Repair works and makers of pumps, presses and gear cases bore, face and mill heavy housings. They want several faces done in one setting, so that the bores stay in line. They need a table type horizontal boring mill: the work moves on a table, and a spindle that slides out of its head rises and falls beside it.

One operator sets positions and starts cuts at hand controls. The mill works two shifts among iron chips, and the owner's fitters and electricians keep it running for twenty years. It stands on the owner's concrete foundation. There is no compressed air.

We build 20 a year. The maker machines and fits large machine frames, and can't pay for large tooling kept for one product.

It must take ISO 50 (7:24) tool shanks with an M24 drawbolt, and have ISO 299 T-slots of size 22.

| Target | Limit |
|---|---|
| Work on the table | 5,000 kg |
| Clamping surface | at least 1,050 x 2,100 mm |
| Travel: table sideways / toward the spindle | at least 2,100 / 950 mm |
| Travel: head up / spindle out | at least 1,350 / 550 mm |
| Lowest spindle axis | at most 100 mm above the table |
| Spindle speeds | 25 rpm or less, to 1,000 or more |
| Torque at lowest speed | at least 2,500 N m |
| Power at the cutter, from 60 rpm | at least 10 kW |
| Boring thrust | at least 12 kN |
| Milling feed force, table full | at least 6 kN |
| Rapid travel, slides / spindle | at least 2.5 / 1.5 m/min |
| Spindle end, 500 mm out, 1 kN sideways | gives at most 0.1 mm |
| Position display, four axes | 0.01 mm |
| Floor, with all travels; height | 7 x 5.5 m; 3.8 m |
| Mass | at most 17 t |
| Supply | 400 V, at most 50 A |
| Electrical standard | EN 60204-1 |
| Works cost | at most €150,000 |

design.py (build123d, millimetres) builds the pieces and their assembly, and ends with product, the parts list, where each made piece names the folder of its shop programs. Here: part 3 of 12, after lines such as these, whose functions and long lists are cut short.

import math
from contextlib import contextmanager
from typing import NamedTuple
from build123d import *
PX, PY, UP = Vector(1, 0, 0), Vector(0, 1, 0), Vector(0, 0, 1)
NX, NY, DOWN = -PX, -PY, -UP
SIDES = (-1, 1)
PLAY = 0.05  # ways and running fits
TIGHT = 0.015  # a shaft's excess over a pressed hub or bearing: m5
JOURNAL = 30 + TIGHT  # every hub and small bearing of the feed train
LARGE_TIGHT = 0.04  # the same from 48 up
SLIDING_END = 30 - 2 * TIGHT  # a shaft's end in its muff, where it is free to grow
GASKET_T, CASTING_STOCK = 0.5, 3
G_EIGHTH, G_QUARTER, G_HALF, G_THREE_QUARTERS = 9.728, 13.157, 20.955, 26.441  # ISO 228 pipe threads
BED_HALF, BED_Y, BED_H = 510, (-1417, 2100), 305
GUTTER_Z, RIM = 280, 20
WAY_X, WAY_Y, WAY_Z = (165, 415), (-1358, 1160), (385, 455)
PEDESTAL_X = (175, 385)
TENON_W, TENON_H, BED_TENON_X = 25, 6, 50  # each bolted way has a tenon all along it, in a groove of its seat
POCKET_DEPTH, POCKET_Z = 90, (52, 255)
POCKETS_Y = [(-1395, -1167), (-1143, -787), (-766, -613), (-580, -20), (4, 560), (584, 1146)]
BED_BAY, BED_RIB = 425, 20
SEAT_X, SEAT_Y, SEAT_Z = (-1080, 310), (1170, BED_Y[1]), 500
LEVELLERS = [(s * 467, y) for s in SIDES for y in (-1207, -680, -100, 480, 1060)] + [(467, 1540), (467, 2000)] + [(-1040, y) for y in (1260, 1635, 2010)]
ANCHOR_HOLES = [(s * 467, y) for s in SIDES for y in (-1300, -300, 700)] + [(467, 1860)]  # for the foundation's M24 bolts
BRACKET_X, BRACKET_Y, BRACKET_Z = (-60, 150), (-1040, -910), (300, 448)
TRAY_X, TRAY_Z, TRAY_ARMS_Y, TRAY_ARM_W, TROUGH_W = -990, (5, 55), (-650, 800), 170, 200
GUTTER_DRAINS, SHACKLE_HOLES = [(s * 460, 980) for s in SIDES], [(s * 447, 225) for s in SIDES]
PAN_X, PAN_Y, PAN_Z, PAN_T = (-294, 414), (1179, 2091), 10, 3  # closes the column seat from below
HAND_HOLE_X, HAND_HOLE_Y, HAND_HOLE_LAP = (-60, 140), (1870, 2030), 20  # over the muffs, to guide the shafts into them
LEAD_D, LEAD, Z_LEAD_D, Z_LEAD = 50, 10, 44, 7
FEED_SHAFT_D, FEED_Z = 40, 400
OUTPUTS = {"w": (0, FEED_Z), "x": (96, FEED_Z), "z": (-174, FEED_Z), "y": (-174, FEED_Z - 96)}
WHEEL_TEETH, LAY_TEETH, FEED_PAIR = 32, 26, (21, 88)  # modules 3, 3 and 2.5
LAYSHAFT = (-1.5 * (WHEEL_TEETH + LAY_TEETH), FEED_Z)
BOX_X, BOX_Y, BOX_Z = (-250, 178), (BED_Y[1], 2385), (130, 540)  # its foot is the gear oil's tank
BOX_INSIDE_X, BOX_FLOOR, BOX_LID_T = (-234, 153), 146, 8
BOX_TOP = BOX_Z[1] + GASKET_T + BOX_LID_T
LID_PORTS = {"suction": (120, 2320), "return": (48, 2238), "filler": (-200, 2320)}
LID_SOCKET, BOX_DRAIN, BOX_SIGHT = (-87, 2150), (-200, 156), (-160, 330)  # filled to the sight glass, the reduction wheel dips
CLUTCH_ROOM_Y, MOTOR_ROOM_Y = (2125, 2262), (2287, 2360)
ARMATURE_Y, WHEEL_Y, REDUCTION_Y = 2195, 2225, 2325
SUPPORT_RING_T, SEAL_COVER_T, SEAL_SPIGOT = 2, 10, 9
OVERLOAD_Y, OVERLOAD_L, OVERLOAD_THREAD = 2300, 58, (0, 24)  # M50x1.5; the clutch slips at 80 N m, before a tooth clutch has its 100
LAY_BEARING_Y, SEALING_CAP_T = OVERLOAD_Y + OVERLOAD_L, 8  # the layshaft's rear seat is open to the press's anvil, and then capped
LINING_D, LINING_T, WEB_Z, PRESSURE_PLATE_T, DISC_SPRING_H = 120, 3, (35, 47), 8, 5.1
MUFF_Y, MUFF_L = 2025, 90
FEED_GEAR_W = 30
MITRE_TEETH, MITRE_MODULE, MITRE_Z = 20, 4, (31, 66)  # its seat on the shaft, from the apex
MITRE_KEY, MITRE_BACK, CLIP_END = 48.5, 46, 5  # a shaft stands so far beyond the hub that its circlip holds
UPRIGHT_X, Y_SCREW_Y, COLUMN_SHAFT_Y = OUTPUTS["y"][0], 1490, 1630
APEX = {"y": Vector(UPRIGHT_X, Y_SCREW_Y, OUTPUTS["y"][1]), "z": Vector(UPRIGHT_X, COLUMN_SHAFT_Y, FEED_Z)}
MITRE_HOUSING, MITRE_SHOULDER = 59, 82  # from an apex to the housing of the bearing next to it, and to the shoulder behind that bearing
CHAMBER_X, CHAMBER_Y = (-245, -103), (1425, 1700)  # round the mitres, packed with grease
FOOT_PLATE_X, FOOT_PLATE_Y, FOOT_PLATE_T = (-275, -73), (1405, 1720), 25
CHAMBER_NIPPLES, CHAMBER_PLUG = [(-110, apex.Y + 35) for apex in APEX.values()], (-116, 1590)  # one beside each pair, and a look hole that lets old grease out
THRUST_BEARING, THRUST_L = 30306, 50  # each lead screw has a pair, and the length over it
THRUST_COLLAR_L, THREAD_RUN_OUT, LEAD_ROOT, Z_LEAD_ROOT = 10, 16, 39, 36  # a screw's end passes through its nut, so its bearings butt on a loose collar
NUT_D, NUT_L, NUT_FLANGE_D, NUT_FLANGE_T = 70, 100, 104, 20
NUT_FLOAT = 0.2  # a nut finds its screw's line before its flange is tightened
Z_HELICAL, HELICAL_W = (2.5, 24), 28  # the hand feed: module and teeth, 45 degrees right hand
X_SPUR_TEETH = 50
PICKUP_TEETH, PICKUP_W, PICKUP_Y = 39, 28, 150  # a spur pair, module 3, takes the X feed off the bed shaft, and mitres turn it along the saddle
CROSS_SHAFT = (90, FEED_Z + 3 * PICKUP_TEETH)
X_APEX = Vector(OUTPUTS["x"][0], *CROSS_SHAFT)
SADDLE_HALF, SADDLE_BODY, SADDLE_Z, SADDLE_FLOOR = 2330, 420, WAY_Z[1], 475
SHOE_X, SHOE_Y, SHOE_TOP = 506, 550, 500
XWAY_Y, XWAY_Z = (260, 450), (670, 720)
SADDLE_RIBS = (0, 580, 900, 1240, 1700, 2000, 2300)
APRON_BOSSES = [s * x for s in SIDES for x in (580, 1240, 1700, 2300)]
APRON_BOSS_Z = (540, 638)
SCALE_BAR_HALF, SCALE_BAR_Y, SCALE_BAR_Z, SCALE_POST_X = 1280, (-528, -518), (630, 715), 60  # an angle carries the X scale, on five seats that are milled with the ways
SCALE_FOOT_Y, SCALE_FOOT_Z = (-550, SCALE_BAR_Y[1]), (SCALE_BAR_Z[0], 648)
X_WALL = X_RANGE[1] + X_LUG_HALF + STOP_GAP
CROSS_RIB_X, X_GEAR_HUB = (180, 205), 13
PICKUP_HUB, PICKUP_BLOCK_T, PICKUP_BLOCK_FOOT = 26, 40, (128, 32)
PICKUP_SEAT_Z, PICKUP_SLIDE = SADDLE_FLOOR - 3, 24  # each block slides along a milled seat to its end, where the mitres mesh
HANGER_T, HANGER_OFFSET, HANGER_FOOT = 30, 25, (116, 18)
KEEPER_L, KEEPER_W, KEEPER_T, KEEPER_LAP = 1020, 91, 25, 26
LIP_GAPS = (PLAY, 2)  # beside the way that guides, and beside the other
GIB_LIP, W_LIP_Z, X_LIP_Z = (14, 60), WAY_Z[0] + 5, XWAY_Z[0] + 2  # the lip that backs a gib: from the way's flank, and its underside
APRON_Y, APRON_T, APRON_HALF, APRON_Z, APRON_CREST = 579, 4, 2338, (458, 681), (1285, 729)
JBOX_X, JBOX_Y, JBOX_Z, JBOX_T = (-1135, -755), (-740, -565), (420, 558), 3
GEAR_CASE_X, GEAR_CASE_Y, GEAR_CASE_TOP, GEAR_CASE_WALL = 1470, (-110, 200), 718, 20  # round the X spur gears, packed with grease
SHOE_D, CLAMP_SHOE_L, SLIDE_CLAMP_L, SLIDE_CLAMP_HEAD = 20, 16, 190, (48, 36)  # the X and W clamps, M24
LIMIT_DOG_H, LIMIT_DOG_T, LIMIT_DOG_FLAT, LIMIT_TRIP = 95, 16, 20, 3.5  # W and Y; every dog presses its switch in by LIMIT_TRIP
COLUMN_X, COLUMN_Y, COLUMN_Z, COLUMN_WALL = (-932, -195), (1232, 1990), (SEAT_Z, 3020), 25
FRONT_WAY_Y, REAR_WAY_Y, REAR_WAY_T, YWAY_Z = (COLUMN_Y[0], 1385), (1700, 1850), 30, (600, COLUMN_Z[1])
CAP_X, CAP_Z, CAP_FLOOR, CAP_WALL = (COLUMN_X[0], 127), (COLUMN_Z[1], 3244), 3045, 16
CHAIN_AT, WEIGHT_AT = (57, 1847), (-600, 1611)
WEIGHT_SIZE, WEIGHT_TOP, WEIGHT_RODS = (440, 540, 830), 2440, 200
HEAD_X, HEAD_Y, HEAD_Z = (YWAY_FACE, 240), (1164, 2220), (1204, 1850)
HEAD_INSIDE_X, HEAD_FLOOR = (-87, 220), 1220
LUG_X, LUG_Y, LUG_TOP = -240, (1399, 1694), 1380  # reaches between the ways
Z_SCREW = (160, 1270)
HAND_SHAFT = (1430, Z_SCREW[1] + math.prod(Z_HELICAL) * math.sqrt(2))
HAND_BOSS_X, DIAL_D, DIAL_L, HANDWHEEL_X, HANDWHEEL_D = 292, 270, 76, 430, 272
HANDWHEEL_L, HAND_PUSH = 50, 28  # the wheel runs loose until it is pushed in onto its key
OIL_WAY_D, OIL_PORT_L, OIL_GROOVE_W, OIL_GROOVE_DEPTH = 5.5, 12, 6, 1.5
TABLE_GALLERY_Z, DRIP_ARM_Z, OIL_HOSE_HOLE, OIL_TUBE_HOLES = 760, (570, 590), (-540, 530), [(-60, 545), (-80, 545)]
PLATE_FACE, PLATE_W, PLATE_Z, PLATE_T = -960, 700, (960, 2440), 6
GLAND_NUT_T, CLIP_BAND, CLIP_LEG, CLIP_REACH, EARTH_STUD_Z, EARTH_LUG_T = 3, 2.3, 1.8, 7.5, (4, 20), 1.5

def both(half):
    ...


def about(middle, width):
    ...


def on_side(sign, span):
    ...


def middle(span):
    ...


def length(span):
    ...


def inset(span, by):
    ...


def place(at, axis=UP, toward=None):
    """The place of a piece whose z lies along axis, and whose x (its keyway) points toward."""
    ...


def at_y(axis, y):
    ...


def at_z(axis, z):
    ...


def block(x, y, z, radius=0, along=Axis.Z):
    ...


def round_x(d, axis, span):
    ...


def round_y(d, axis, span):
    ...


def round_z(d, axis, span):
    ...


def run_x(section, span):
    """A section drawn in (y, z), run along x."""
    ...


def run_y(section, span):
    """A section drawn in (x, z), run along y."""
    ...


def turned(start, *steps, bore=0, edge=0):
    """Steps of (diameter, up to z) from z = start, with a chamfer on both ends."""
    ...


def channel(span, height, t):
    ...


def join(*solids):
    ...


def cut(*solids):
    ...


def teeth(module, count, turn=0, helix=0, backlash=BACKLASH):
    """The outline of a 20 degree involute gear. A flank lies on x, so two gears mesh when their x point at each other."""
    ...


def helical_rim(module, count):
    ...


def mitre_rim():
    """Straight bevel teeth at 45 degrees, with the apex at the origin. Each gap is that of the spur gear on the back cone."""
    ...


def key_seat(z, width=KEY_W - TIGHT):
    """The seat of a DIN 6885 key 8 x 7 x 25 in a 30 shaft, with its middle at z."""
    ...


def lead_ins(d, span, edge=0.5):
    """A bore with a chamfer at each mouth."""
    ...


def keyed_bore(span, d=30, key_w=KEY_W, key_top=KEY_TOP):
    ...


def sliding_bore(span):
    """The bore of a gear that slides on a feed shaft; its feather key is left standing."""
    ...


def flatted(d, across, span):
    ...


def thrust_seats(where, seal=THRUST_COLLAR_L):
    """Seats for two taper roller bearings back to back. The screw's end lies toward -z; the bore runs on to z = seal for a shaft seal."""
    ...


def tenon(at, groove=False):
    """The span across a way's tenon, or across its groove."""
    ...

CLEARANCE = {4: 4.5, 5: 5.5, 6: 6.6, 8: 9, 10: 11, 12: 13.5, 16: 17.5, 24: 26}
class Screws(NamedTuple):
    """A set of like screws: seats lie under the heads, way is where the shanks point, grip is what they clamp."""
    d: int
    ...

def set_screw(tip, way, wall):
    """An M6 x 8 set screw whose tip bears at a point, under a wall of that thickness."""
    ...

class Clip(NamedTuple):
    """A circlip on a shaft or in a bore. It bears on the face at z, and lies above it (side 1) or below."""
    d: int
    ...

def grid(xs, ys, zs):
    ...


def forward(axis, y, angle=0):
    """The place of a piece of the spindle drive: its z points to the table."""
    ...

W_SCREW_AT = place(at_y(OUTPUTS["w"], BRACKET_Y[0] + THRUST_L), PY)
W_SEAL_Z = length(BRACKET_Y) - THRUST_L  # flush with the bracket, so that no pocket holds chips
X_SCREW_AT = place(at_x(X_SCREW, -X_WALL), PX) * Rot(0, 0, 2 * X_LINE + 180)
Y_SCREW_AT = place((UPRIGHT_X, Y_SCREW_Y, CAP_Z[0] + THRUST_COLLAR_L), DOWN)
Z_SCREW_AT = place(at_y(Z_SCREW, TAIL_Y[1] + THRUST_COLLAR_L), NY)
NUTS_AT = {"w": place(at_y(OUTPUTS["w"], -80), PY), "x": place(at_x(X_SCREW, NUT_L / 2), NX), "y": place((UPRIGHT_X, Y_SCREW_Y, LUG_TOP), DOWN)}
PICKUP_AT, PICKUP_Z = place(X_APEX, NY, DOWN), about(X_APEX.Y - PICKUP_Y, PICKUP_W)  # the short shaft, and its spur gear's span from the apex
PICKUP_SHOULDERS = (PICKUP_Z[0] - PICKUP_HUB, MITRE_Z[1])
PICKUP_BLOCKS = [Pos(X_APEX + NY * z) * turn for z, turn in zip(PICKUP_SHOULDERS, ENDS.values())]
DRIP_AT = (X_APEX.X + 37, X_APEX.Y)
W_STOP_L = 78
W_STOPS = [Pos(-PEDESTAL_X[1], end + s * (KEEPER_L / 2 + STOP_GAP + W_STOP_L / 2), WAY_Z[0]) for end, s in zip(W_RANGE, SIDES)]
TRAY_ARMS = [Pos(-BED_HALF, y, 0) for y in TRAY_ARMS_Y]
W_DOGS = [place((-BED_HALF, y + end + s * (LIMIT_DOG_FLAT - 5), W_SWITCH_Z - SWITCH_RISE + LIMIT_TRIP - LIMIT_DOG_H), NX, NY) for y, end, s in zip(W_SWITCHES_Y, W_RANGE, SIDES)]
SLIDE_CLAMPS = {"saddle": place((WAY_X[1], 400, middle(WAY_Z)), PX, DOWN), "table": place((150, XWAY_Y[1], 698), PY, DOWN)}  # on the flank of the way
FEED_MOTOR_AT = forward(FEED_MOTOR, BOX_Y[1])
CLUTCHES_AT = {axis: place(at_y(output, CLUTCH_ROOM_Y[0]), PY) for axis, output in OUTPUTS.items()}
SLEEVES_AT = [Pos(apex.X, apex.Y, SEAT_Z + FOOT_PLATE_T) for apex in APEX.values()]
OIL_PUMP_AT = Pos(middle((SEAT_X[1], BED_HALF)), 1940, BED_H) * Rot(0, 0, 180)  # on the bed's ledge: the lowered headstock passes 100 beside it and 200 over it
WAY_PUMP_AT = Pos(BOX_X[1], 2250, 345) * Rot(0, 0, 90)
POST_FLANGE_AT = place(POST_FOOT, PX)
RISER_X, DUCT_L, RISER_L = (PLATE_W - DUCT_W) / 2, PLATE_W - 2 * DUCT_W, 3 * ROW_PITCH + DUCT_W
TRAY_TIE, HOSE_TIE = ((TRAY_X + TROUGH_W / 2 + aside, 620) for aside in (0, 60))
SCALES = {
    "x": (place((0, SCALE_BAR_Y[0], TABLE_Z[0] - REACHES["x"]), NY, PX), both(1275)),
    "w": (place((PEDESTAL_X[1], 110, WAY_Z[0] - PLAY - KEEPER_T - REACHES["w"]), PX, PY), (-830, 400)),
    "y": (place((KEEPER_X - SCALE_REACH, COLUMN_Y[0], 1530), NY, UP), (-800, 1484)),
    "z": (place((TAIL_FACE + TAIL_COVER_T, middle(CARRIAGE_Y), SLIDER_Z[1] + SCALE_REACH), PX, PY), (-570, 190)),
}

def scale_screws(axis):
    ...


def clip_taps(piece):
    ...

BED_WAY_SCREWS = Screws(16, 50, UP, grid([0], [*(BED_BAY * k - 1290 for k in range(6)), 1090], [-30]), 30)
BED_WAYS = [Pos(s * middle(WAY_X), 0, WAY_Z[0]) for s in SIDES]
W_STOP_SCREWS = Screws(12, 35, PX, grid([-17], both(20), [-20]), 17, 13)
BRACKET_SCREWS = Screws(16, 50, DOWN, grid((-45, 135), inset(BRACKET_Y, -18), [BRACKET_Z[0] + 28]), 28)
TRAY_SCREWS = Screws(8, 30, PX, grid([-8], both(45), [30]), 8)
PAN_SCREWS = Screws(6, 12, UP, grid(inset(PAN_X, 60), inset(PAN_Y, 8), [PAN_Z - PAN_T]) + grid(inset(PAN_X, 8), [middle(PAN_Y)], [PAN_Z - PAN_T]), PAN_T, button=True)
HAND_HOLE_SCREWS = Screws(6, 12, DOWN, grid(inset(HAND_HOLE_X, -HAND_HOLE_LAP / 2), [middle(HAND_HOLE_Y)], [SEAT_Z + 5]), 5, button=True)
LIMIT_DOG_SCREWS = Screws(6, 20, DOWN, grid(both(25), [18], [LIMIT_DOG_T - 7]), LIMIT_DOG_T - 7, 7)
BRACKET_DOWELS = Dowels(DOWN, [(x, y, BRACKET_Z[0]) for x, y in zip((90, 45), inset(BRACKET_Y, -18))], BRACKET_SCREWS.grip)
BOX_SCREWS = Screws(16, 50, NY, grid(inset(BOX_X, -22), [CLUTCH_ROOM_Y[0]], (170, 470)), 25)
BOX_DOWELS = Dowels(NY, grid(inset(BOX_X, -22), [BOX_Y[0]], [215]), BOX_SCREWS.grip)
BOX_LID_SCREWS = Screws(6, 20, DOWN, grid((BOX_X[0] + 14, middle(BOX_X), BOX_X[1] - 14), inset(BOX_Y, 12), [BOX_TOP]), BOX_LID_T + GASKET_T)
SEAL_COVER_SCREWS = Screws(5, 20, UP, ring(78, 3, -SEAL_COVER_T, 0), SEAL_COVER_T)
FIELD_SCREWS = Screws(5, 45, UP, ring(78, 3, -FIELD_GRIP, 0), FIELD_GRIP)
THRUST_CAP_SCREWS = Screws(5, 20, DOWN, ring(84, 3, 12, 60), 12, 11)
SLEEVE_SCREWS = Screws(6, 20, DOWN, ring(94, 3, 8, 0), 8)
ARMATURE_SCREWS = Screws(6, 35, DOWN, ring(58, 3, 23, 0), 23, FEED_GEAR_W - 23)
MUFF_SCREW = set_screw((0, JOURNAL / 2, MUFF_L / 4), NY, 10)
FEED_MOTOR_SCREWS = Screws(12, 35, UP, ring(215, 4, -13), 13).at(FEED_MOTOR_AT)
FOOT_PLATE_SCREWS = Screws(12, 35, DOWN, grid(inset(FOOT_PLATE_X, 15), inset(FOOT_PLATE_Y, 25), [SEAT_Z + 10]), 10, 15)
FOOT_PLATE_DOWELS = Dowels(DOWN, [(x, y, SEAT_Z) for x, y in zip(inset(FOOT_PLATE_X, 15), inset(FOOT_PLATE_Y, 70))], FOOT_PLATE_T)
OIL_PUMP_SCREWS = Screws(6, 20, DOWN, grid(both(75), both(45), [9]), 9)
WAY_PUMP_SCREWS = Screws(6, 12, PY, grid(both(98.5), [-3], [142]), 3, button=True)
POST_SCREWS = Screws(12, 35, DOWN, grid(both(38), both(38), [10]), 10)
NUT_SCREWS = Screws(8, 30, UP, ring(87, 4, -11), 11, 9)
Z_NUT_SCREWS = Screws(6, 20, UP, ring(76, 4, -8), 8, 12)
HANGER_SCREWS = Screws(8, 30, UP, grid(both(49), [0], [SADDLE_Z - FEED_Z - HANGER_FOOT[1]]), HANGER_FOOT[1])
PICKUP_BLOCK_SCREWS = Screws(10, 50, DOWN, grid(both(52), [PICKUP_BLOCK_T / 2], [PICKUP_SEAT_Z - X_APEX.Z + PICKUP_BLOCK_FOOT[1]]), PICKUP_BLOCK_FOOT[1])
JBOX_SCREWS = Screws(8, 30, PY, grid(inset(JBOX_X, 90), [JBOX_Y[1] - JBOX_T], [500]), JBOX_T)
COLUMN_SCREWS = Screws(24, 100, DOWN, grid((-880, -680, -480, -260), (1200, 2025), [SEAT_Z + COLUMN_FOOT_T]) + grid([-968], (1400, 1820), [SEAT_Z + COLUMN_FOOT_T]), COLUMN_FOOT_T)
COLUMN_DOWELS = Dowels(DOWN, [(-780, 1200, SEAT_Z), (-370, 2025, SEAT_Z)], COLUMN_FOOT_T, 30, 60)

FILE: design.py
FRAME_EARTH_SCREW = Screws(8, 16, PX, [(COLUMN_X[0] - EARTH_LUG_T, 1340, 860)], EARTH_LUG_T, button=True)  # on a bare spot of the column, through the cabinet's back
PLATE_SCREWS = Screws(8, 16, DOWN, grid(both(RISER_X), (PLATE_Z[0] + 25, PLATE_Z[1] - 120), [0]), PLATE_T, button=True)


# ---------------------------------------------------------------- bed

def bed_casting():
    bays = [(BED_Y[0] + 22 + BED_BAY * k, BED_Y[0] + 22 + BED_BAY * (k + 1) - BED_RIB) for k in range(6)]
    pocket_x, seat_rooms = (BED_HALF - POCKET_DEPTH, BED_HALF), [(1195, 1622), (1647, 2075)]
    with BuildPart() as bed:
        join(block(both(BED_HALF), BED_Y, (0, BED_H), 10))
        fillet(bed.edges().group_by(Axis.Z)[-1], 6)
        cut(block(both(BED_HALF - RIM), (BED_Y[0] + RIM, SEAT_Y[0]), (GUTTER_Z, BED_H), 15),
            block(both(405), (BED_Y[0], SEAT_Y[0]), (0, 22)))  # relief between the side feet
        join(*(block(on_side(s, PEDESTAL_X), (WAY_Y[0], SEAT_Y[0]), (GUTTER_Z, WAY_Z[0])) for s in SIDES),
             block(SEAT_X, SEAT_Y, (0, SEAT_Z), 15),
             block(inset(BRACKET_X, -10), inset(BRACKET_Y, -45), (GUTTER_Z, BRACKET_Z[0])))
        # side pockets, with the levelling screws in their floors
        cut(*(block(on_side(s, pocket_x), y, POCKET_Z, 15, Axis.X) for s in SIDES for y in POCKETS_Y),
            *(block(pocket_x, y, POCKET_Z, 15, Axis.X) for y in seat_rooms),
            *(block((SEAT_X[0], SEAT_X[0] + 80), about(y, 120), POCKET_Z, 15, Axis.X) for x, y in LEVELLERS if x < -BED_HALF))
        # rooms between the ribs, open below
        cut(*(block(both(pocket_x[0] - 22), y, (0, GUTTER_Z - 22), 25) for y in bays),
            *(block(on_side(s, inset(PEDESTAL_X, 25)), (max(y[0], WAY_Y[0] + 25), y[1]), (200, WAY_Z[0] - 30), 25) for s in SIDES for y in bays),
            *(block(x, y, (0, SEAT_Z - 55), 25) for x in ((-978, -650), (-628, -300)) for y in seat_rooms),
            *(block((SEAT_X[0] + 25, -900), y, (POCKET_Z[1] + 25, SEAT_Z - 55), 25) for y in seat_rooms),
            *(block((SEAT_X[0] + 25, -900), about(y, 205), (0, BED_H), 25) for y in (1447, 1823)),
            block((-278, SEAT_X[1] - 25), (1195, CHAMBER_Y[0] - 25), (0, SEAT_Z - 55), 25),
            block((-278, SEAT_X[1] - 25), (CHAMBER_Y[1] + 25, 2075), (0, SEAT_Z - 55), 25),
            block((CHAMBER_X[1] + 25, SEAT_X[1] - 25), (1300, 1800), (0, SEAT_Z - 55)),
            block((-278, pocket_x[0] - 22), (1195, 2075), (0, 215), 25), block((200, pocket_x[0] - 22), (1195, 2075), (0, BED_H - 25), 25))
        # chamber for the Y and Z mitres, with a bearing wall behind each
        cut(block(CHAMBER_X, CHAMBER_Y, (240, SEAT_Z), 20), block((-400, CHAMBER_X[0] - 25), CHAMBER_Y, (240, SEAT_Z - 55), 25))
        for apex in APEX.values():
            join(block(CHAMBER_X, (apex.Y + MITRE_HOUSING, apex.Y + MITRE_SHOULDER + 10), (240, apex.Z + 50)))
        cut(*(block(inset(sorted(OUTPUTS[k][0] for k in pair), -48), (2070, BED_Y[1]), inset(sorted(OUTPUTS[k][1] for k in pair), -48), 46, Axis.Y) for pair in ("wx", "yz")),
            block(HAND_HOLE_X, HAND_HOLE_Y, (FEED_Z, SEAT_Z), 30),
            *(round_x(110, (y, 150), both(BED_HALF)) for y in (-860, 900)),  # for lifting bars
            *(round_y(50, at, (BED_Y[0], POCKETS_Y[0][0] + 20)) for at in SHACKLE_HOLES))
    return bed.part


def pan_rebate():
    return block(inset(PAN_X, -1), inset(PAN_Y, -1), (0, PAN_Z), 20)


def bed_grooves():
    return [where * block(tenon(BED_TENON_X, True), (WAY_Y[0], WAY_Y[1] - TENON_W), (-TENON_H - 1, 0)) for where in BED_WAYS]


MITRE_BEARING_CLIPS = [Clip(62, z, side) for z, side in zip((MITRE_Z[1], MITRE_SHOULDER), SIDES)]


def make_bed():
    casting = bed_casting()
    with BuildPart() as bed:
        join(casting)
        cut(*(place(apex, PY) * seat for apex in APEX.values() for seat in (round_z(62, (0, 0), (MITRE_HOUSING, 300)), *(clip.groove() for clip in MITRE_BEARING_CLIPS))),
            *(round_y(d + 12, OUTPUTS[k], (SEAT_Y[0], 1200)) for k, d in (("w", LEAD_D), ("x", FEED_SHAFT_D))),
            *(round_z(G_HALF, at, (POCKET_Z[1], GUTTER_Z)) for at in GUTTER_DRAINS), pan_rebate(), *bed_grooves())
        cut(*(round_z(24, at, (0, POCKET_Z[0])) for at in LEVELLERS), *(round_z(CLEARANCE[24], at, (0, POCKET_Z[0])) for at in ANCHOR_HOLES),
            *(round_z(30, (WEIGHT_AT[0], WEIGHT_AT[1] + s * WEIGHT_RODS), (SEAT_Z - 35, SEAT_Z)) for s in SIDES),
            *BED_WAY_SCREWS.at(*BED_WAYS).holes(), *W_STOP_SCREWS.at(*W_STOPS).taps(), *BRACKET_SCREWS.taps(),
            *TRAY_SCREWS.at(*TRAY_ARMS).taps(), *BOX_SCREWS.taps(), *FOOT_PLATE_SCREWS.taps(), *COLUMN_SCREWS.taps(),
            *BRACKET_DOWELS.sockets(), *BOX_DOWELS.sockets(), *FOOT_PLATE_DOWELS.sockets(), *COLUMN_DOWELS.sockets(), *PAN_SCREWS.taps(), *HAND_HOLE_SCREWS.taps(),
            *LIMIT_DOG_SCREWS.at(*W_DOGS).taps(),
            *OIL_PUMP_SCREWS.at(OIL_PUMP_AT).taps(), *scale_screws("w").at(SCALES["w"][0]).taps(), *clip_taps("Bed"))
    return bed.part


def way_bar(x, y, z, axis):
    with BuildPart() as bar:
        join(block(x, y, z))
        chamfer(bar.edges().filter_by(axis), 1.5)
    return bar.part


def bed_way_bar():
    return way_bar(about(0, length(WAY_X)), WAY_Y, (0, length(WAY_Z)), Axis.Y)


def make_bed_way():
    """It is lifted by eye bolts in its screw holes."""
    bar = bed_way_bar()
    with BuildPart() as way:
        join(bar, block(tenon(BED_TENON_X), (WAY_Y[0], WAY_Y[1] - 2 * TENON_W), (-TENON_H, 0)))
        cut(*BED_WAY_SCREWS.taps())
    return way.part


def make_saddle_stop():
    with BuildPart() as stop:
        Box(WAY_X[1] - PEDESTAL_X[1], W_STOP_L, 40, align=(Align.MAX, Align.CENTER, Align.MAX))
        cut(*W_STOP_SCREWS.holes())
    return stop.part


def make_seat_pan():
    with BuildPart() as sheet:
        join(block(PAN_X, PAN_Y, (PAN_Z - PAN_T, PAN_Z), 20))
        cut(*PAN_SCREWS.holes())
    return sheet.part


def make_hand_hole_cover():
    with BuildPart() as cover:
        join(block(inset(HAND_HOLE_X, -HAND_HOLE_LAP), inset(HAND_HOLE_Y, -HAND_HOLE_LAP), (SEAT_Z, SEAT_Z + HAND_HOLE_SCREWS.grip), 20))
        cut(*HAND_HOLE_SCREWS.holes())
    return cover.part


def make_limit_dog():
    half, shoulder = LIMIT_DOG_FLAT + 25, LIMIT_DOG_H - 12
    with BuildPart() as dog:
        with BuildSketch():
            Polygon((-half, 0), (half, 0), (half, shoulder), (LIMIT_DOG_FLAT, LIMIT_DOG_H), (-LIMIT_DOG_FLAT, LIMIT_DOG_H), (-half, shoulder), align=None)
        extrude(amount=LIMIT_DOG_T)
        cut(*LIMIT_DOG_SCREWS.holes())
    return dog.part

def make_screw_bracket():
    with BuildPart() as bracket:
        join(block(BRACKET_X, BRACKET_Y, BRACKET_Z))
        fillet(bracket.edges().filter_by(Axis.Y).group_by(Axis.Z)[-1], 35)
        join(block(BRACKET_X, inset(BRACKET_Y, -36), (BRACKET_Z[0], BRACKET_Z[0] + BRACKET_SCREWS.grip)))
        cut(*thrust_seats(W_SCREW_AT, W_SEAL_Z),
            forward(OUTPUTS["x"], BRACKET_Y[1]) * turned(0, (62, 16), (52, 22)), *BRACKET_SCREWS.holes(), *BRACKET_DOWELS.holes())
    return bracket.part


def make_tray_arm():
    with BuildPart() as arm:
        join(run_x(channel(about(0, TRAY_ARM_W), TRAY_Z, 3), (TRAY_X + BED_HALF, -TRAY_SCREWS.grip)))
    return arm.part


def make_tray_foot():
    with BuildPart() as foot:
        join(block((-TRAY_SCREWS.grip, 0), about(0, TRAY_ARM_W + 10), inset(TRAY_Z, -3)))
        cut(*TRAY_SCREWS.holes())
    return foot.part


def tie_slots(where):
    """A bridge along x in a sheet, for a cable tie."""
    return [where * block(both(6), about(y, 4), both(5), 1.9) for y in both(6)]


def make_cable_trough():
    floor = TRAY_Z[0] + 6
    with BuildPart() as trough:
        join(run_y(channel((TRAY_X, TRAY_X + TROUGH_W), (floor, TRAY_Z[1] - 10), 3), inset(TRAY_ARMS_Y, TRAY_ARM_W / 2)))
        cut(*(slot for at in (TRAY_TIE, HOSE_TIE) for slot in tie_slots(place(at_z(at, floor), UP, PY))))
    return trough.part


# ---------------------------------------------------------------- feed box and feed train

def make_feed_box():
    middle_wall, rear_wall = (CLUTCH_ROOM_Y[1], MOTOR_ROOM_Y[0]), (MOTOR_ROOM_Y[1], BOX_Y[1])
    with BuildPart() as box:
        join(block(BOX_X, BOX_Y, BOX_Z, 6), block(inset(BOX_X, -42), (BOX_Y[0], CLUTCH_ROOM_Y[0]), (BOX_Z[0], SEAT_Z)))
        cut(*(block(BOX_INSIDE_X, y, (BOX_FLOOR, BOX_Z[1]), 6) for y in (CLUTCH_ROOM_Y, MOTOR_ROOM_Y)),
            block(inset(BOX_INSIDE_X, 60), middle_wall, (BOX_FLOOR, BOX_FLOOR + 70)))  # the oil passes under the middle wall
        cut(*(place(at_y(axis, 0), PY) * turned(BOX_Y[0], (62, CLUTCH_ROOM_Y[0]), (52, middle_wall[0] + 15), (44, middle_wall[1])) for axis in OUTPUTS.values()),
            place(at_y(LAYSHAFT, 0), PY) * turned(BOX_Y[0], (62, LAY_BEARING_Y + 16), (52, BOX_Y[1] - SEALING_CAP_T), (62, BOX_Y[1])),
            FEED_MOTOR_AT * turned(0, (180, 4.5), (64, 26)),  # IEC 112 B5
            round_y(G_QUARTER, BOX_DRAIN, rear_wall), round_y(G_HALF, BOX_SIGHT, rear_wall),
            *(round_z(12, (x, middle(middle_wall)), (BOX_Z[1] - 28, BOX_Z[1])) for x in inset(BOX_X, 90)))  # for eye bolts
        cut(*BOX_SCREWS.holes(), *BOX_DOWELS.holes(), *BOX_LID_SCREWS.taps(), *FEED_MOTOR_SCREWS.taps(), *FIELD_SCREWS.at(*CLUTCHES_AT.values()).holes(),
            *WAY_PUMP_SCREWS.at(WAY_PUMP_AT).taps(), *POST_SCREWS.at(POST_FLANGE_AT).taps())
    return box.part


def make_feed_box_gasket():
    z = (BOX_Z[1], BOX_Z[1] + GASKET_T)
    with BuildPart() as gasket:
        join(block(BOX_X, BOX_Y, z, 6))
        cut(block(BOX_INSIDE_X, (CLUTCH_ROOM_Y[0], MOTOR_ROOM_Y[1]), z, 6), *BOX_LID_SCREWS.holes())
    return gasket.part


def make_feed_box_lid():
    z = (BOX_TOP - BOX_LID_T, BOX_TOP)
    with BuildPart() as lid:
        join(block(BOX_X, BOX_Y, z, 6))
        cut(*BOX_LID_SCREWS.holes(), *(round_z(G_THREE_QUARTERS if port == "return" else G_HALF, at, z) for port, at in LID_PORTS.items()), round_z(20, LID_SOCKET, z))
    return lid.part


def make_seal_cover():
    """Its spigot holds a 6206 bearing, and its face a shaft seal."""
    with BuildPart() as cover:
        join(turned(-SEAL_COVER_T, (90, 0), (62 - PLAY, SEAL_SPIGOT), edge=0.5))
        cut(turned(-SEAL_COVER_T, (47, -2.5), (38, 2), (52, SEAL_SPIGOT)), *SEAL_COVER_SCREWS.holes())
    return cover.part


NIPPLE_THREAD = (16, 23)  # M8x1


def make_thrust_cap():
    """Keeps the grease in a pair of thrust bearings, and chips off their lock nut."""
    with BuildPart() as cap:
        join(turned(0, (98, NIPPLE_THREAD[1]), edge=1))
        cut(turned(0, (70, NIPPLE_THREAD[0]), (8, NIPPLE_THREAD[1])), *THRUST_CAP_SCREWS.holes())
    return cap.part


def make_layshaft_pinion():
    with BuildPart() as pinion:
        extrude(teeth(3, LAY_TEETH), FEED_GEAR_W, UP)
        cut(*keyed_bore((0, FEED_GEAR_W)))
    return pinion.part


def make_table_feed_gear():
    with BuildPart() as gear:
        extrude(teeth(3, X_SPUR_TEETH), FEED_GEAR_W, UP)
        join(turned(-X_GEAR_HUB, (40, 3 - X_GEAR_HUB), (48, 0)))
        cut(*keyed_bore((-X_GEAR_HUB, FEED_GEAR_W)))
    return gear.part


def spacer(long, bore=30.2, outside=38):
    with BuildPart() as tube:
        join(turned(0, (outside, long), bore=bore, edge=0.5))
    return tube.part


def make_layshaft_spacer():
    """Its keyway lets the overload hub's key pass."""
    span = (0, OVERLOAD_Y - WHEEL_Y - FEED_GEAR_W)
    with BuildPart() as tube:
        join(turned(span[0], (44, span[1]), edge=0.5))
        cut(*keyed_bore(span, 30.2))
    return tube.part


OVERLOAD_FLATS, PRESSURE_PLATE_Z = 46, WEB_Z[0] - LINING_T - PRESSURE_PLATE_T


def make_overload_hub():
    """A disc spring clamps the reduction wheel between two linings against this hub's flange."""
    with BuildPart() as hub:
        join(turned(0, (50, OVERLOAD_THREAD[1]), (47.7, OVERLOAD_THREAD[1] + 3), (50 - PLAY, WEB_Z[1] + LINING_T), (LINING_D, OVERLOAD_L - 2), (40, OVERLOAD_L), edge=1))
        cut(*keyed_bore((0, OVERLOAD_L)), *(block(both(30), on_side(s, (OVERLOAD_FLATS / 2, 30)), (0, WEB_Z[0] - 1)) for s in SIDES))
    return hub.part


def make_pressure_plate():
    with BuildPart() as plate:
        with BuildSketch():
            Circle(LINING_D / 2)
        extrude(amount=PRESSURE_PLATE_T)
        cut(Rot(0, 0, 90) * flatted(50.4, OVERLOAD_FLATS + 0.3, (0, PRESSURE_PLATE_T)))
    return plate.part


REDUCTION_Z = (REDUCTION_Y - OVERLOAD_Y, REDUCTION_Y - OVERLOAD_Y + FEED_GEAR_W)


def make_reduction_wheel():
    with BuildPart() as wheel:
        extrude(Pos(0, 0, REDUCTION_Z[0]) * teeth(2.5, FEED_PAIR[1]), FEED_GEAR_W, UP)
        cut(turned(REDUCTION_Z[0], (185, WEB_Z[0]), (50, WEB_Z[1]), (185, REDUCTION_Z[1])))
    return wheel.part


class MotorShaft(NamedTuple):
    """An IEC shaft end with its key, and the length of the hub behind its pinion."""
    d: int
    long: int
    key_w: int
    key_top: int
    hub: int

    @property
    def screw(self):
        return set_screw((0, self.d / 2, -self.hub / 2), NY, 0.3 * self.d)


FEED_MOTOR_END, MAIN_MOTOR_END = MotorShaft(28, 60, 8, 17, 18), MotorShaft(42, 110, 12, 24, 40)


def motor_pinion(module, count, end):
    with BuildPart() as pinion:
        extrude(teeth(module, count), FEED_GEAR_W, UP)
        Cylinder(end.d * 0.8, end.hub, align=(Align.CENTER, Align.CENTER, Align.MAX))
        cut(*keyed_bore((-end.hub, FEED_GEAR_W), end.d + TIGHT, end.key_w, end.key_top), *end.screw.taps())
    return pinion.part


def make_feed_motor_pinion():
    return motor_pinion(2.5, FEED_PAIR[0], FEED_MOTOR_END)


WHEEL_SPAN = (ARMATURE_Y - WHEEL_Y, CLUTCH_ROOM_Y[1] - SUPPORT_RING_T - WHEEL_Y - 0.1)


def make_clutch_wheel():
    """Runs loose on its shaft and carries the clutch's armature."""
    with BuildPart() as wheel:
        extrude(teeth(3, WHEEL_TEETH), FEED_GEAR_W, UP)
        join(turned(WHEEL_SPAN[0], (45 - PLAY, 0), (42, WHEEL_SPAN[1]), edge=0.5))
        cut(lead_ins(34, WHEEL_SPAN), *ARMATURE_SCREWS.holes())
    return wheel.part


LONG_KEYWAY_FLOOR, BED_KEYWAY, COLUMN_KEYWAY = -15.5, (150, MUFF_Y - MUFF_L / 2 - BRACKET_Y[1]), (350, CAP_Z[0] - FEED_Z)


def long_keyway(span):
    return block((-FEED_SHAFT_D, LONG_KEYWAY_FLOOR), both(5), (span[0], span[1] + 6), 4.99, Axis.X)


def shaft(start, *steps, keys=(), clips=(), keyway=None):
    """A stepped shaft with key seats and circlip grooves, and a long keyway opposite the seats for a gear that slides."""
    with BuildPart() as part:
        join(turned(start, *steps, edge=1))
        cut(*(key_seat(z) for z in keys), *(clip.groove() for clip in clips))
        if keyway:
            cut(long_keyway(keyway))
    return part.part


MITRE_CLIP, MITRE_SHAFT_END = Clip(30, MITRE_Z[0], -1), MITRE_Z[0] - CLIP_END
MUFF_KEYS = about(MUFF_Y, MUFF_L / 2)
MUFF_SHOULDER = MUFF_Y - MUFF_L / 2 - 2
ROTOR_KEY = ARMATURE_Y - 22
FRONT_BEARING_Y = BOX_Y[0] + SEAL_SPIGOT
CLUTCH_CLIP = Clip(25, CLUTCH_ROOM_Y[1] + 15 - MUFF_Y, 1)


def make_clutch_shaft():
    steps = [(JOURNAL, FRONT_BEARING_Y - 6), (36, FRONT_BEARING_Y), (JOURNAL, ARMATURE_Y - 1), (30 - PLAY, CLUTCH_ROOM_Y[1] - SUPPORT_RING_T)]
    return shaft(0.5, *((d, y - MUFF_Y) for d, y in steps), (25 + TIGHT, CLUTCH_CLIP.z + CLIP_END), keys=[MUFF_KEYS[1] - MUFF_Y, ROTOR_KEY - MUFF_Y], clips=[CLUTCH_CLIP])


LAY_START = BOX_Y[0] + SEALING_CAP_T  # behind a sealing cap
LAY_KEYS = (WHEEL_Y + FEED_GEAR_W / 2 - LAY_START, OVERLOAD_Y + OVERLOAD_L / 2 - LAY_START)


def make_layshaft():
    return shaft(0.5, (JOURNAL, 16), (36, WHEEL_Y - LAY_START), (JOURNAL, LAY_BEARING_Y + 16 - LAY_START), keys=LAY_KEYS)


def make_muff_coupling():
    with BuildPart() as muff:
        Cylinder(25, MUFF_L)
        chamfer(muff.edges().filter_by(GeomType.CIRCLE), 1)
        cut(*keyed_bore(about(0, MUFF_L)), *MUFF_SCREW.taps())
    return muff.part


def seat_shaft(apex):
    """From a mitre in the column seat to its muff; z runs from the apex."""
    return shaft(MITRE_SHAFT_END, (JOURNAL, MITRE_SHOULDER), (36, MUFF_SHOULDER - apex.Y), (SLIDING_END, MUFF_Y - 0.5 - apex.Y),
                 keys=[MITRE_KEY, MUFF_KEYS[0] - apex.Y], clips=[MITRE_CLIP])


def make_y_drive_shaft():
    return seat_shaft(APEX["y"])


def make_z_drive_shaft():
    return seat_shaft(APEX["z"])


def make_bed_feed_shaft():
    start = BRACKET_Y[1]
    return shaft(-16, (JOURNAL, 0), (FEED_SHAFT_D - PLAY, MUFF_SHOULDER - start), (SLIDING_END, MUFF_Y - 0.5 - start), keys=[MUFF_KEYS[0] - start], keyway=BED_KEYWAY)


def make_column_feed_shaft():
    top = COLUMN_KEYWAY[1]
    return shaft(MITRE_SHAFT_END, (JOURNAL, MITRE_SHOULDER), (FEED_SHAFT_D - PLAY, top), (JOURNAL, top + 16), keys=[MITRE_KEY], clips=[MITRE_CLIP], keyway=COLUMN_KEYWAY)


X_GEAR_X = X_WALL + THRUST_L + 6
X_FAR_BEARING = X_GEAR_X - X_GEAR_HUB - 16
X_SCREW_BEARING = (X_GEAR_X - X_GEAR_HUB - 17, X_GEAR_X - X_GEAR_HUB)
X_NEAR_BEARING = X_APEX.X + MITRE_Z[1]
X_MITRE_CLIP, X_GEAR_CLIP, CROSS_BEARING_CLIP = Clip(30, X_APEX.X + MITRE_Z[0], -1), Clip(30, X_GEAR_X + FEED_GEAR_W, 1), Clip(62, X_FAR_BEARING + 16, 1)


def make_saddle_cross_shaft():
    return shaft(X_APEX.X + MITRE_SHAFT_END, (JOURNAL, X_NEAR_BEARING + 16), (36, X_FAR_BEARING), (JOURNAL, X_GEAR_CLIP.z + CLIP_END),
                 keys=[X_APEX.X + MITRE_KEY, X_GEAR_X + FEED_GEAR_W / 2], clips=[X_MITRE_CLIP, X_GEAR_CLIP])


HEAD_CROSS_X = (UPRIGHT_X, Z_SCREW[0])  # from apex to apex
HEAD_CROSS_SHOULDERS = inset(HEAD_CROSS_X, MITRE_SHOULDER)
HEAD_CROSS_CLIPS = [Clip(30, x, side) for x, side in zip(inset(HEAD_CROSS_X, MITRE_Z[0]), SIDES)]
HEAD_BEARING_CLIP = Clip(62, HEAD_CROSS_SHOULDERS[1] + 16, 1)
HAND_SHOULDERS = (HEAD_INSIDE_X[1] + 20, HAND_BOSS_X - SEAL_SPIGOT - 16)
HAND_KEYS = (Z_SCREW[0], HANDWHEEL_X - HAND_PUSH / 2)
HANDWHEEL_CLIPS = [Clip(30, HANDWHEEL_X + x, side) for x, side in zip((-HAND_PUSH, HANDWHEEL_L), SIDES)]
HAND_CLIPS = [Clip(30, x, side) for x, side in zip(about(Z_SCREW[0], HELICAL_W), SIDES)]


def make_head_cross_shaft():
    start, end = inset(HEAD_CROSS_X, MITRE_SHAFT_END)
    return shaft(start, (JOURNAL, HEAD_CROSS_SHOULDERS[0]), (36, HEAD_CROSS_SHOULDERS[1]), (JOURNAL, end), keys=inset(HEAD_CROSS_X, MITRE_KEY), clips=HEAD_CROSS_CLIPS)


def make_handwheel_shaft():
    return shaft(HAND_CLIPS[0].z - CLIP_END, (JOURNAL, HAND_SHOULDERS[0]), (36, HAND_SHOULDERS[1]), (JOURNAL, HANDWHEEL_CLIPS[1].z + CLIP_END),
                 keys=HAND_KEYS, clips=HAND_CLIPS + HANDWHEEL_CLIPS)


LOCK_THREAD = (-THRUST_L - 14, -THRUST_L - 1)  # M30x1.5
W_LAND = W_SEAL_Z + 4  # the W screw enters its nut with the other end, so its shoulder is solid
THREADS = {axis: ((W_LAND if axis == "w" else THRUST_COLLAR_L) + THREAD_RUN_OUT, end) for axis, end in (("w", 1550), ("x", 2 * X_WALL), ("y", 2390), ("z", 930))}


def thrust_end(shoulder=THRUST_COLLAR_L):
    """Where a lead screw starts, then its lock nut's thread, the relief and the journal."""
    return LOCK_THREAD[0], (30, LOCK_THREAD[1]), (27.7, LOCK_THREAD[1] + 3), (JOURNAL, shoulder)


def make_w_screw():
    start = W_SCREW_AT.position.Y
    return shaft(*thrust_end(shoulder=0), (LEAD_D, W_LAND), *zip((LEAD_ROOT, LEAD_D), THREADS["w"]),
                 (36, MUFF_SHOULDER - start), (SLIDING_END, MUFF_Y - 0.5 - start), keys=[MUFF_KEYS[0] - start])


def make_x_screw():
    clip = X_GEAR_CLIP._replace(z=X_WALL + X_GEAR_CLIP.z)
    return shaft(*thrust_end(), *zip((LEAD_ROOT, LEAD_D), THREADS["x"]), (LEAD_ROOT, X_WALL + X_SCREW_BEARING[0]), (35 + TIGHT, X_WALL + X_SCREW_BEARING[1]), (JOURNAL, clip.z + CLIP_END),
                 keys=[clip.z - FEED_GEAR_W / 2], clips=[clip])


def make_y_screw():
    apex = Y_SCREW_AT.position.Z - APEX["y"].Z
    return shaft(*thrust_end(), *zip((LEAD_ROOT, LEAD_D), THREADS["y"]), (36, apex - MITRE_SHOULDER), (JOURNAL, apex - MITRE_SHAFT_END),
                 keys=[apex - MITRE_KEY], clips=[Clip(30, apex - MITRE_Z[0], 1)])


Z_BEARING_Y = middle((HAND_SHAFT[0] + HELICAL_W / 2, COLUMN_SHAFT_Y + MITRE_Z[0])) - 8  # between two like spacers
Z_END_CLIP = Clip(30, Z_SCREW_AT.position.Y - HAND_SHAFT[0] + HELICAL_W / 2, 1)


def make_z_screw():
    apex = Z_SCREW_AT.position.Y - COLUMN_SHAFT_Y
    return shaft(*thrust_end(), *zip((Z_LEAD_ROOT, Z_LEAD_D), THREADS["z"]), (35, Z_SCREW_AT.position.Y - HEAD_Y[1] + 20), (34.5, apex - MITRE_Z[1]), (JOURNAL, Z_END_CLIP.z + CLIP_END),
                 keys=[apex - MITRE_KEY, Z_END_CLIP.z - HELICAL_W / 2], clips=[Z_END_CLIP])


def make_thrust_collar():
    """Backs a thrust bearing's cone with its whole face, and a shaft seal runs on it."""
    return spacer(THRUST_COLLAR_L, 30, LEAD_D)


def make_mitre_spacer():
    return spacer(COLUMN_SHAFT_Y + MITRE_Z[0] - Z_BEARING_Y - 16)


def flanged_nut(bore, body, flange, screws):
    with BuildPart() as nut:
        join(turned(-NUT_FLANGE_T, (flange, 0), (body - NUT_FLOAT, NUT_L), bore=bore, edge=0.5))
        cut(*screws.holes(), round_x(OIL_WAY_D, (0, NUT_L / 2), (0, body)))
    return nut.part


def make_feed_nut():
    return flanged_nut(LEAD_D, NUT_D, NUT_FLANGE_D, NUT_SCREWS)


def make_spindle_feed_nut():
    return flanged_nut(Z_LEAD_D, 60, 92, Z_NUT_SCREWS)


def make_mitre_gear():
    with BuildPart() as gear:
        join(mitre_rim(), turned(MITRE_BACK, (56, MITRE_Z[1] - 6), (40, MITRE_Z[1])))
        cut(*keyed_bore(MITRE_Z))
    return gear.part


MITRE_COLLAR_BORE, SLEEVE_BEARING = 48, (50, LUG_TOP - Z_SCREW[1])  # from the apex
MITRE_COLLAR_Z = SLEEVE_BEARING[1] + 0.25  # the sleeve has 0.3 of end play on its two bushes


def make_sliding_mitre():
    with BuildPart() as gear:
        join(mitre_rim(), turned(MITRE_BACK, (62, SLEEVE_BEARING[0] - PLAY), (50 - PLAY, MITRE_COLLAR_Z), (MITRE_COLLAR_BORE + LARGE_TIGHT, SLEEVE_BEARING[1] + 15)))
        cut(sliding_bore((0, 130)))
    return gear.part


def make_mitre_collar():
    with BuildPart() as collar:
        join(turned(0, (64, 14), bore=MITRE_COLLAR_BORE, edge=1))
    return collar.part


def make_hand_feed_gear():
    with BuildPart() as gear:
        join(helical_rim(*Z_HELICAL))
        cut(*keyed_bore(about(0, HELICAL_W)))
    return gear.part


def make_sliding_spur_gear():
    shoulder, end = HANGER_OFFSET - PLAY, HANGER_OFFSET + HANGER_T
    with BuildPart() as gear:
        extrude(Pos(0, 0, -PICKUP_W / 2) * teeth(3, PICKUP_TEETH), PICKUP_W, UP)
        join(turned(-end, (50 - PLAY, -shoulder), (60, shoulder), (50 - PLAY, end), edge=1))
        cut(sliding_bore(both(end)))
    return gear.part


def make_pickup_gear():
    with BuildPart() as gear:
        extrude(teeth(3, PICKUP_TEETH), PICKUP_W, UP)
        join(turned(-PICKUP_HUB, (40, 3 - PICKUP_HUB), (48, 0)))
        cut(*keyed_bore((-PICKUP_HUB, PICKUP_W)))
    return gear.part


def make_pickup_shaft():
    """z runs from the mitres' apex. Each gear lies between the collar and a bearing."""
    return shaft(PICKUP_SHOULDERS[0] - 16, (JOURNAL, PICKUP_Z[1]), (36, MITRE_Z[0]), (JOURNAL, PICKUP_SHOULDERS[1] + 16), keys=[middle(PICKUP_Z), MITRE_KEY])


def make_pickup_block():
    """Carries a 6206 bearing of the pickup shaft; the origin lies on the axis, in the bearing's open face."""
    y, height, (wide, foot) = (0, PICKUP_BLOCK_T), X_APEX.Z - PICKUP_SEAT_Z, PICKUP_BLOCK_FOOT
    with BuildPart() as support:
        join(block(both(40), y, both(height)))
        fillet(support.edges().filter_by(Axis.Y).group_by(Axis.Z)[-1], 25)
        join(block(about(0, wide), y, (-height, foot - height), 9))
        cut(place((0, 0, 0), PY) * turned(0, (62, 16), (52, PICKUP_BLOCK_T)), *PICKUP_BLOCK_SCREWS.holes())
    return support.part


def make_gear_hanger():
    y, top, (wide, foot) = about(0, HANGER_T), SADDLE_Z - FEED_Z, HANGER_FOOT
    with BuildPart() as hanger:
        join(block(both(40), y, (-40, top)))
        fillet(hanger.edges().filter_by(Axis.Y).group_by(Axis.Z)[0], 25)
        join(block(about(0, wide), y, (top - foot, top)))
        cut(round_y(60, (0, 0), both(HANGER_T)), *HANGER_SCREWS.holes())
    return hanger.part


def make_foot_plate():
    """Closes the mitre chamber and carries the bearing sleeves of the two upright shafts."""
    with BuildPart() as plate:
        join(block(FOOT_PLATE_X, FOOT_PLATE_Y, (SEAT_Z, SEAT_Z + FOOT_PLATE_T), 10))
        cut(*(where * round_z(80, (0, 0), (-FOOT_PLATE_T, 0)) for where in SLEEVES_AT))
        cut(*(round_z(d, at, (SEAT_Z, SEAT_Z + FOOT_PLATE_T)) for d, at in ((G_HALF, CHAMBER_PLUG), *((8, at) for at in CHAMBER_NIPPLES))))
        cut(*SLEEVE_SCREWS.at(*SLEEVES_AT).taps(), *FOOT_PLATE_SCREWS.holes(), *FOOT_PLATE_DOWELS.holes())
    return plate.part


def bearing_sleeve(apex, end_float=0):
    """z = 0 is the foot plate's top."""
    plate = SEAT_Z + FOOT_PLATE_T
    top, from_apex = YWAY_Z[0] + 20, Pos(0, 0, apex.Z - plate)
    with BuildPart() as sleeve:
        join(turned(apex.Z + MITRE_HOUSING - plate, (80 - PLAY, 0), (108, SLEEVE_SCREWS.grip), (66, top - plate), edge=1))
        cut(from_apex * turned(MITRE_HOUSING, (62, MITRE_SHOULDER + end_float), (45, top - apex.Z)), *SLEEVE_SCREWS.holes())
        if not end_float:
            cut(from_apex * MITRE_BEARING_CLIPS[0].groove())
    return sleeve.part


def make_y_bearing_sleeve():
    """The screw hangs from the cap, so this bearing floats."""
    return bearing_sleeve(APEX["y"], 1)


def make_z_bearing_sleeve():
    return bearing_sleeve(APEX["z"])


# ---------------------------------------------------------------- saddle

def saddle_casting():
    bays = [on_side(s, inset(bay, 11)) for s in SIDES for bay in zip(SADDLE_RIBS, SADDLE_RIBS[1:])]
    trough, wall = both(XWAY_Y[0] - 5), (X_WALL, X_WALL + THRUST_L)
    with BuildPart() as saddle:
        join(block(both(SADDLE_HALF), both(SADDLE_BODY), (SADDLE_Z, XWAY_Z[0])),
             *(block(both(SADDLE_HALF), on_side(s, XWAY_Y), XWAY_Z) for s in SIDES),
             block((wall[1] - 20, wall[1] + 110), about(CROSS_SHAFT[0], 180), (415, SADDLE_Z), 20))  # sump under the spur gears
        # the trough between the ways and the pockets between the ribs
        cut(block(both(SADDLE_HALF), trough, (SADDLE_FLOOR, XWAY_Z[0])),
            block((wall[1], wall[1] + 90), about(CROSS_SHAFT[0], 140), (433, SADDLE_FLOOR)),
            *(block(x, on_side(s, (trough[1] + 24, SADDLE_BODY)), (SADDLE_Z + 25, XWAY_Z[0] - 15), 20, Axis.Y) for s in SIDES for x in bays))
        join(*(block(about(s * x, 22), trough, (SADDLE_FLOOR, 565)) for s in SIDES for x in SADDLE_RIBS[1:] if abs(x - X_WALL) > 100),
             *(block(on_side(s, wall), trough, (SADDLE_FLOOR, 650)) for s in SIDES),
             *(block(on_side(s, wall), GEAR_CASE_Y, (650, GEAR_CASE_TOP)) for s in SIDES),
             *(block((wall[1], GEAR_CASE_X), about(y, GEAR_CASE_WALL), (SADDLE_FLOOR, GEAR_CASE_TOP - 2)) for y in inset(GEAR_CASE_Y, GEAR_CASE_WALL / 2)),
             block(CROSS_RIB_X, trough, (SADDLE_FLOOR, DRIP_ARM_Z[0])), block((X_NEAR_BEARING - 5, CROSS_RIB_X[0]), about(CROSS_SHAFT[0], 82), (SADDLE_FLOOR, DRIP_ARM_Z[0])),
             block((DRIP_AT[0] - 12, CROSS_RIB_X[1]), about(DRIP_AT[1], 30), DRIP_ARM_Z),  # holds an oil line over the mitres
             X_SCREW_AT * round_z(96, (0, 0), (0, THRUST_COLLAR_L)),
             *(block(about(x, 22), on_side(s, (SADDLE_BODY, APRON_Y)), APRON_BOSS_Z) for s in SIDES for x in APRON_BOSSES),
             block(about(SCALE_POST_X, 22), (SCALE_FOOT_Y[0], SCALE_FOOT_Y[1] + 10), (SHOE_TOP, APRON_BOSS_Z[1])),
             *(block(about(x, 40), (JBOX_Y[1], -SADDLE_BODY + 30), (SADDLE_Z + 5, 520)) for x, _, _ in JBOX_SCREWS.seats))
        # the shoe on the bed ways: the left way guides, between a lip and the gibs
        join(*(block(both(SHOE_X), on_side(s, (trough[1], SHOE_Y)), (SADDLE_Z, SHOE_TOP)) for s in SIDES),
             *(block(on_side(s, (WAY_X[1] + gap, SHOE_X)), about(0, KEEPER_L), (WAY_Z[0] - PLAY, SADDLE_Z)) for s, gap in zip(SIDES, LIP_GAPS)),
             block([x - WAY_X[0] for x in GIB_LIP], both(SHOE_Y), (W_LIP_Z, SADDLE_Z)),
             NUTS_AT["w"] * block(both(55), both(55), (0, NUT_L)))
        cut(block((X_APEX.X - 50 - PICKUP_SLIDE, X_APEX.X + 50), about(PICKUP_Y, PICKUP_W + 10), (SADDLE_Z, SADDLE_FLOOR), 6))  # the spur pair meets through the floor
        cut(block(about(X_APEX.X, 110), (X_APEX.Y - 55, X_APEX.Y + 30), (SADDLE_FLOOR - 6, SADDLE_FLOOR), 12))  # an oil pool under the mitres
    return saddle.part


def clamp_bore(body):
    """Through a slide's lip: the shoe's seat, then the thread of the clamp screw."""
    return SLIDE_CLAMPS[body] * turned(0, (SHOE_D, CLAMP_SHOE_L), (24, KEEPER_W))


def pickup_seats():
    low, high = about(X_APEX.X, PICKUP_BLOCK_FOOT[0])
    rows = [(support * Pos(0, PICKUP_BLOCK_T / 2)).position.Y for support in PICKUP_BLOCKS]
    return [block((low - PICKUP_SLIDE, high), about(y, PICKUP_BLOCK_T + PLAY), (PICKUP_SEAT_Z, SADDLE_FLOOR), 8) for y in rows]


def scale_bar_seat():
    return block(both(SCALE_BAR_HALF), (SCALE_FOOT_Y[0] - 5, SCALE_FOOT_Y[1]), SCALE_BAR_Z)
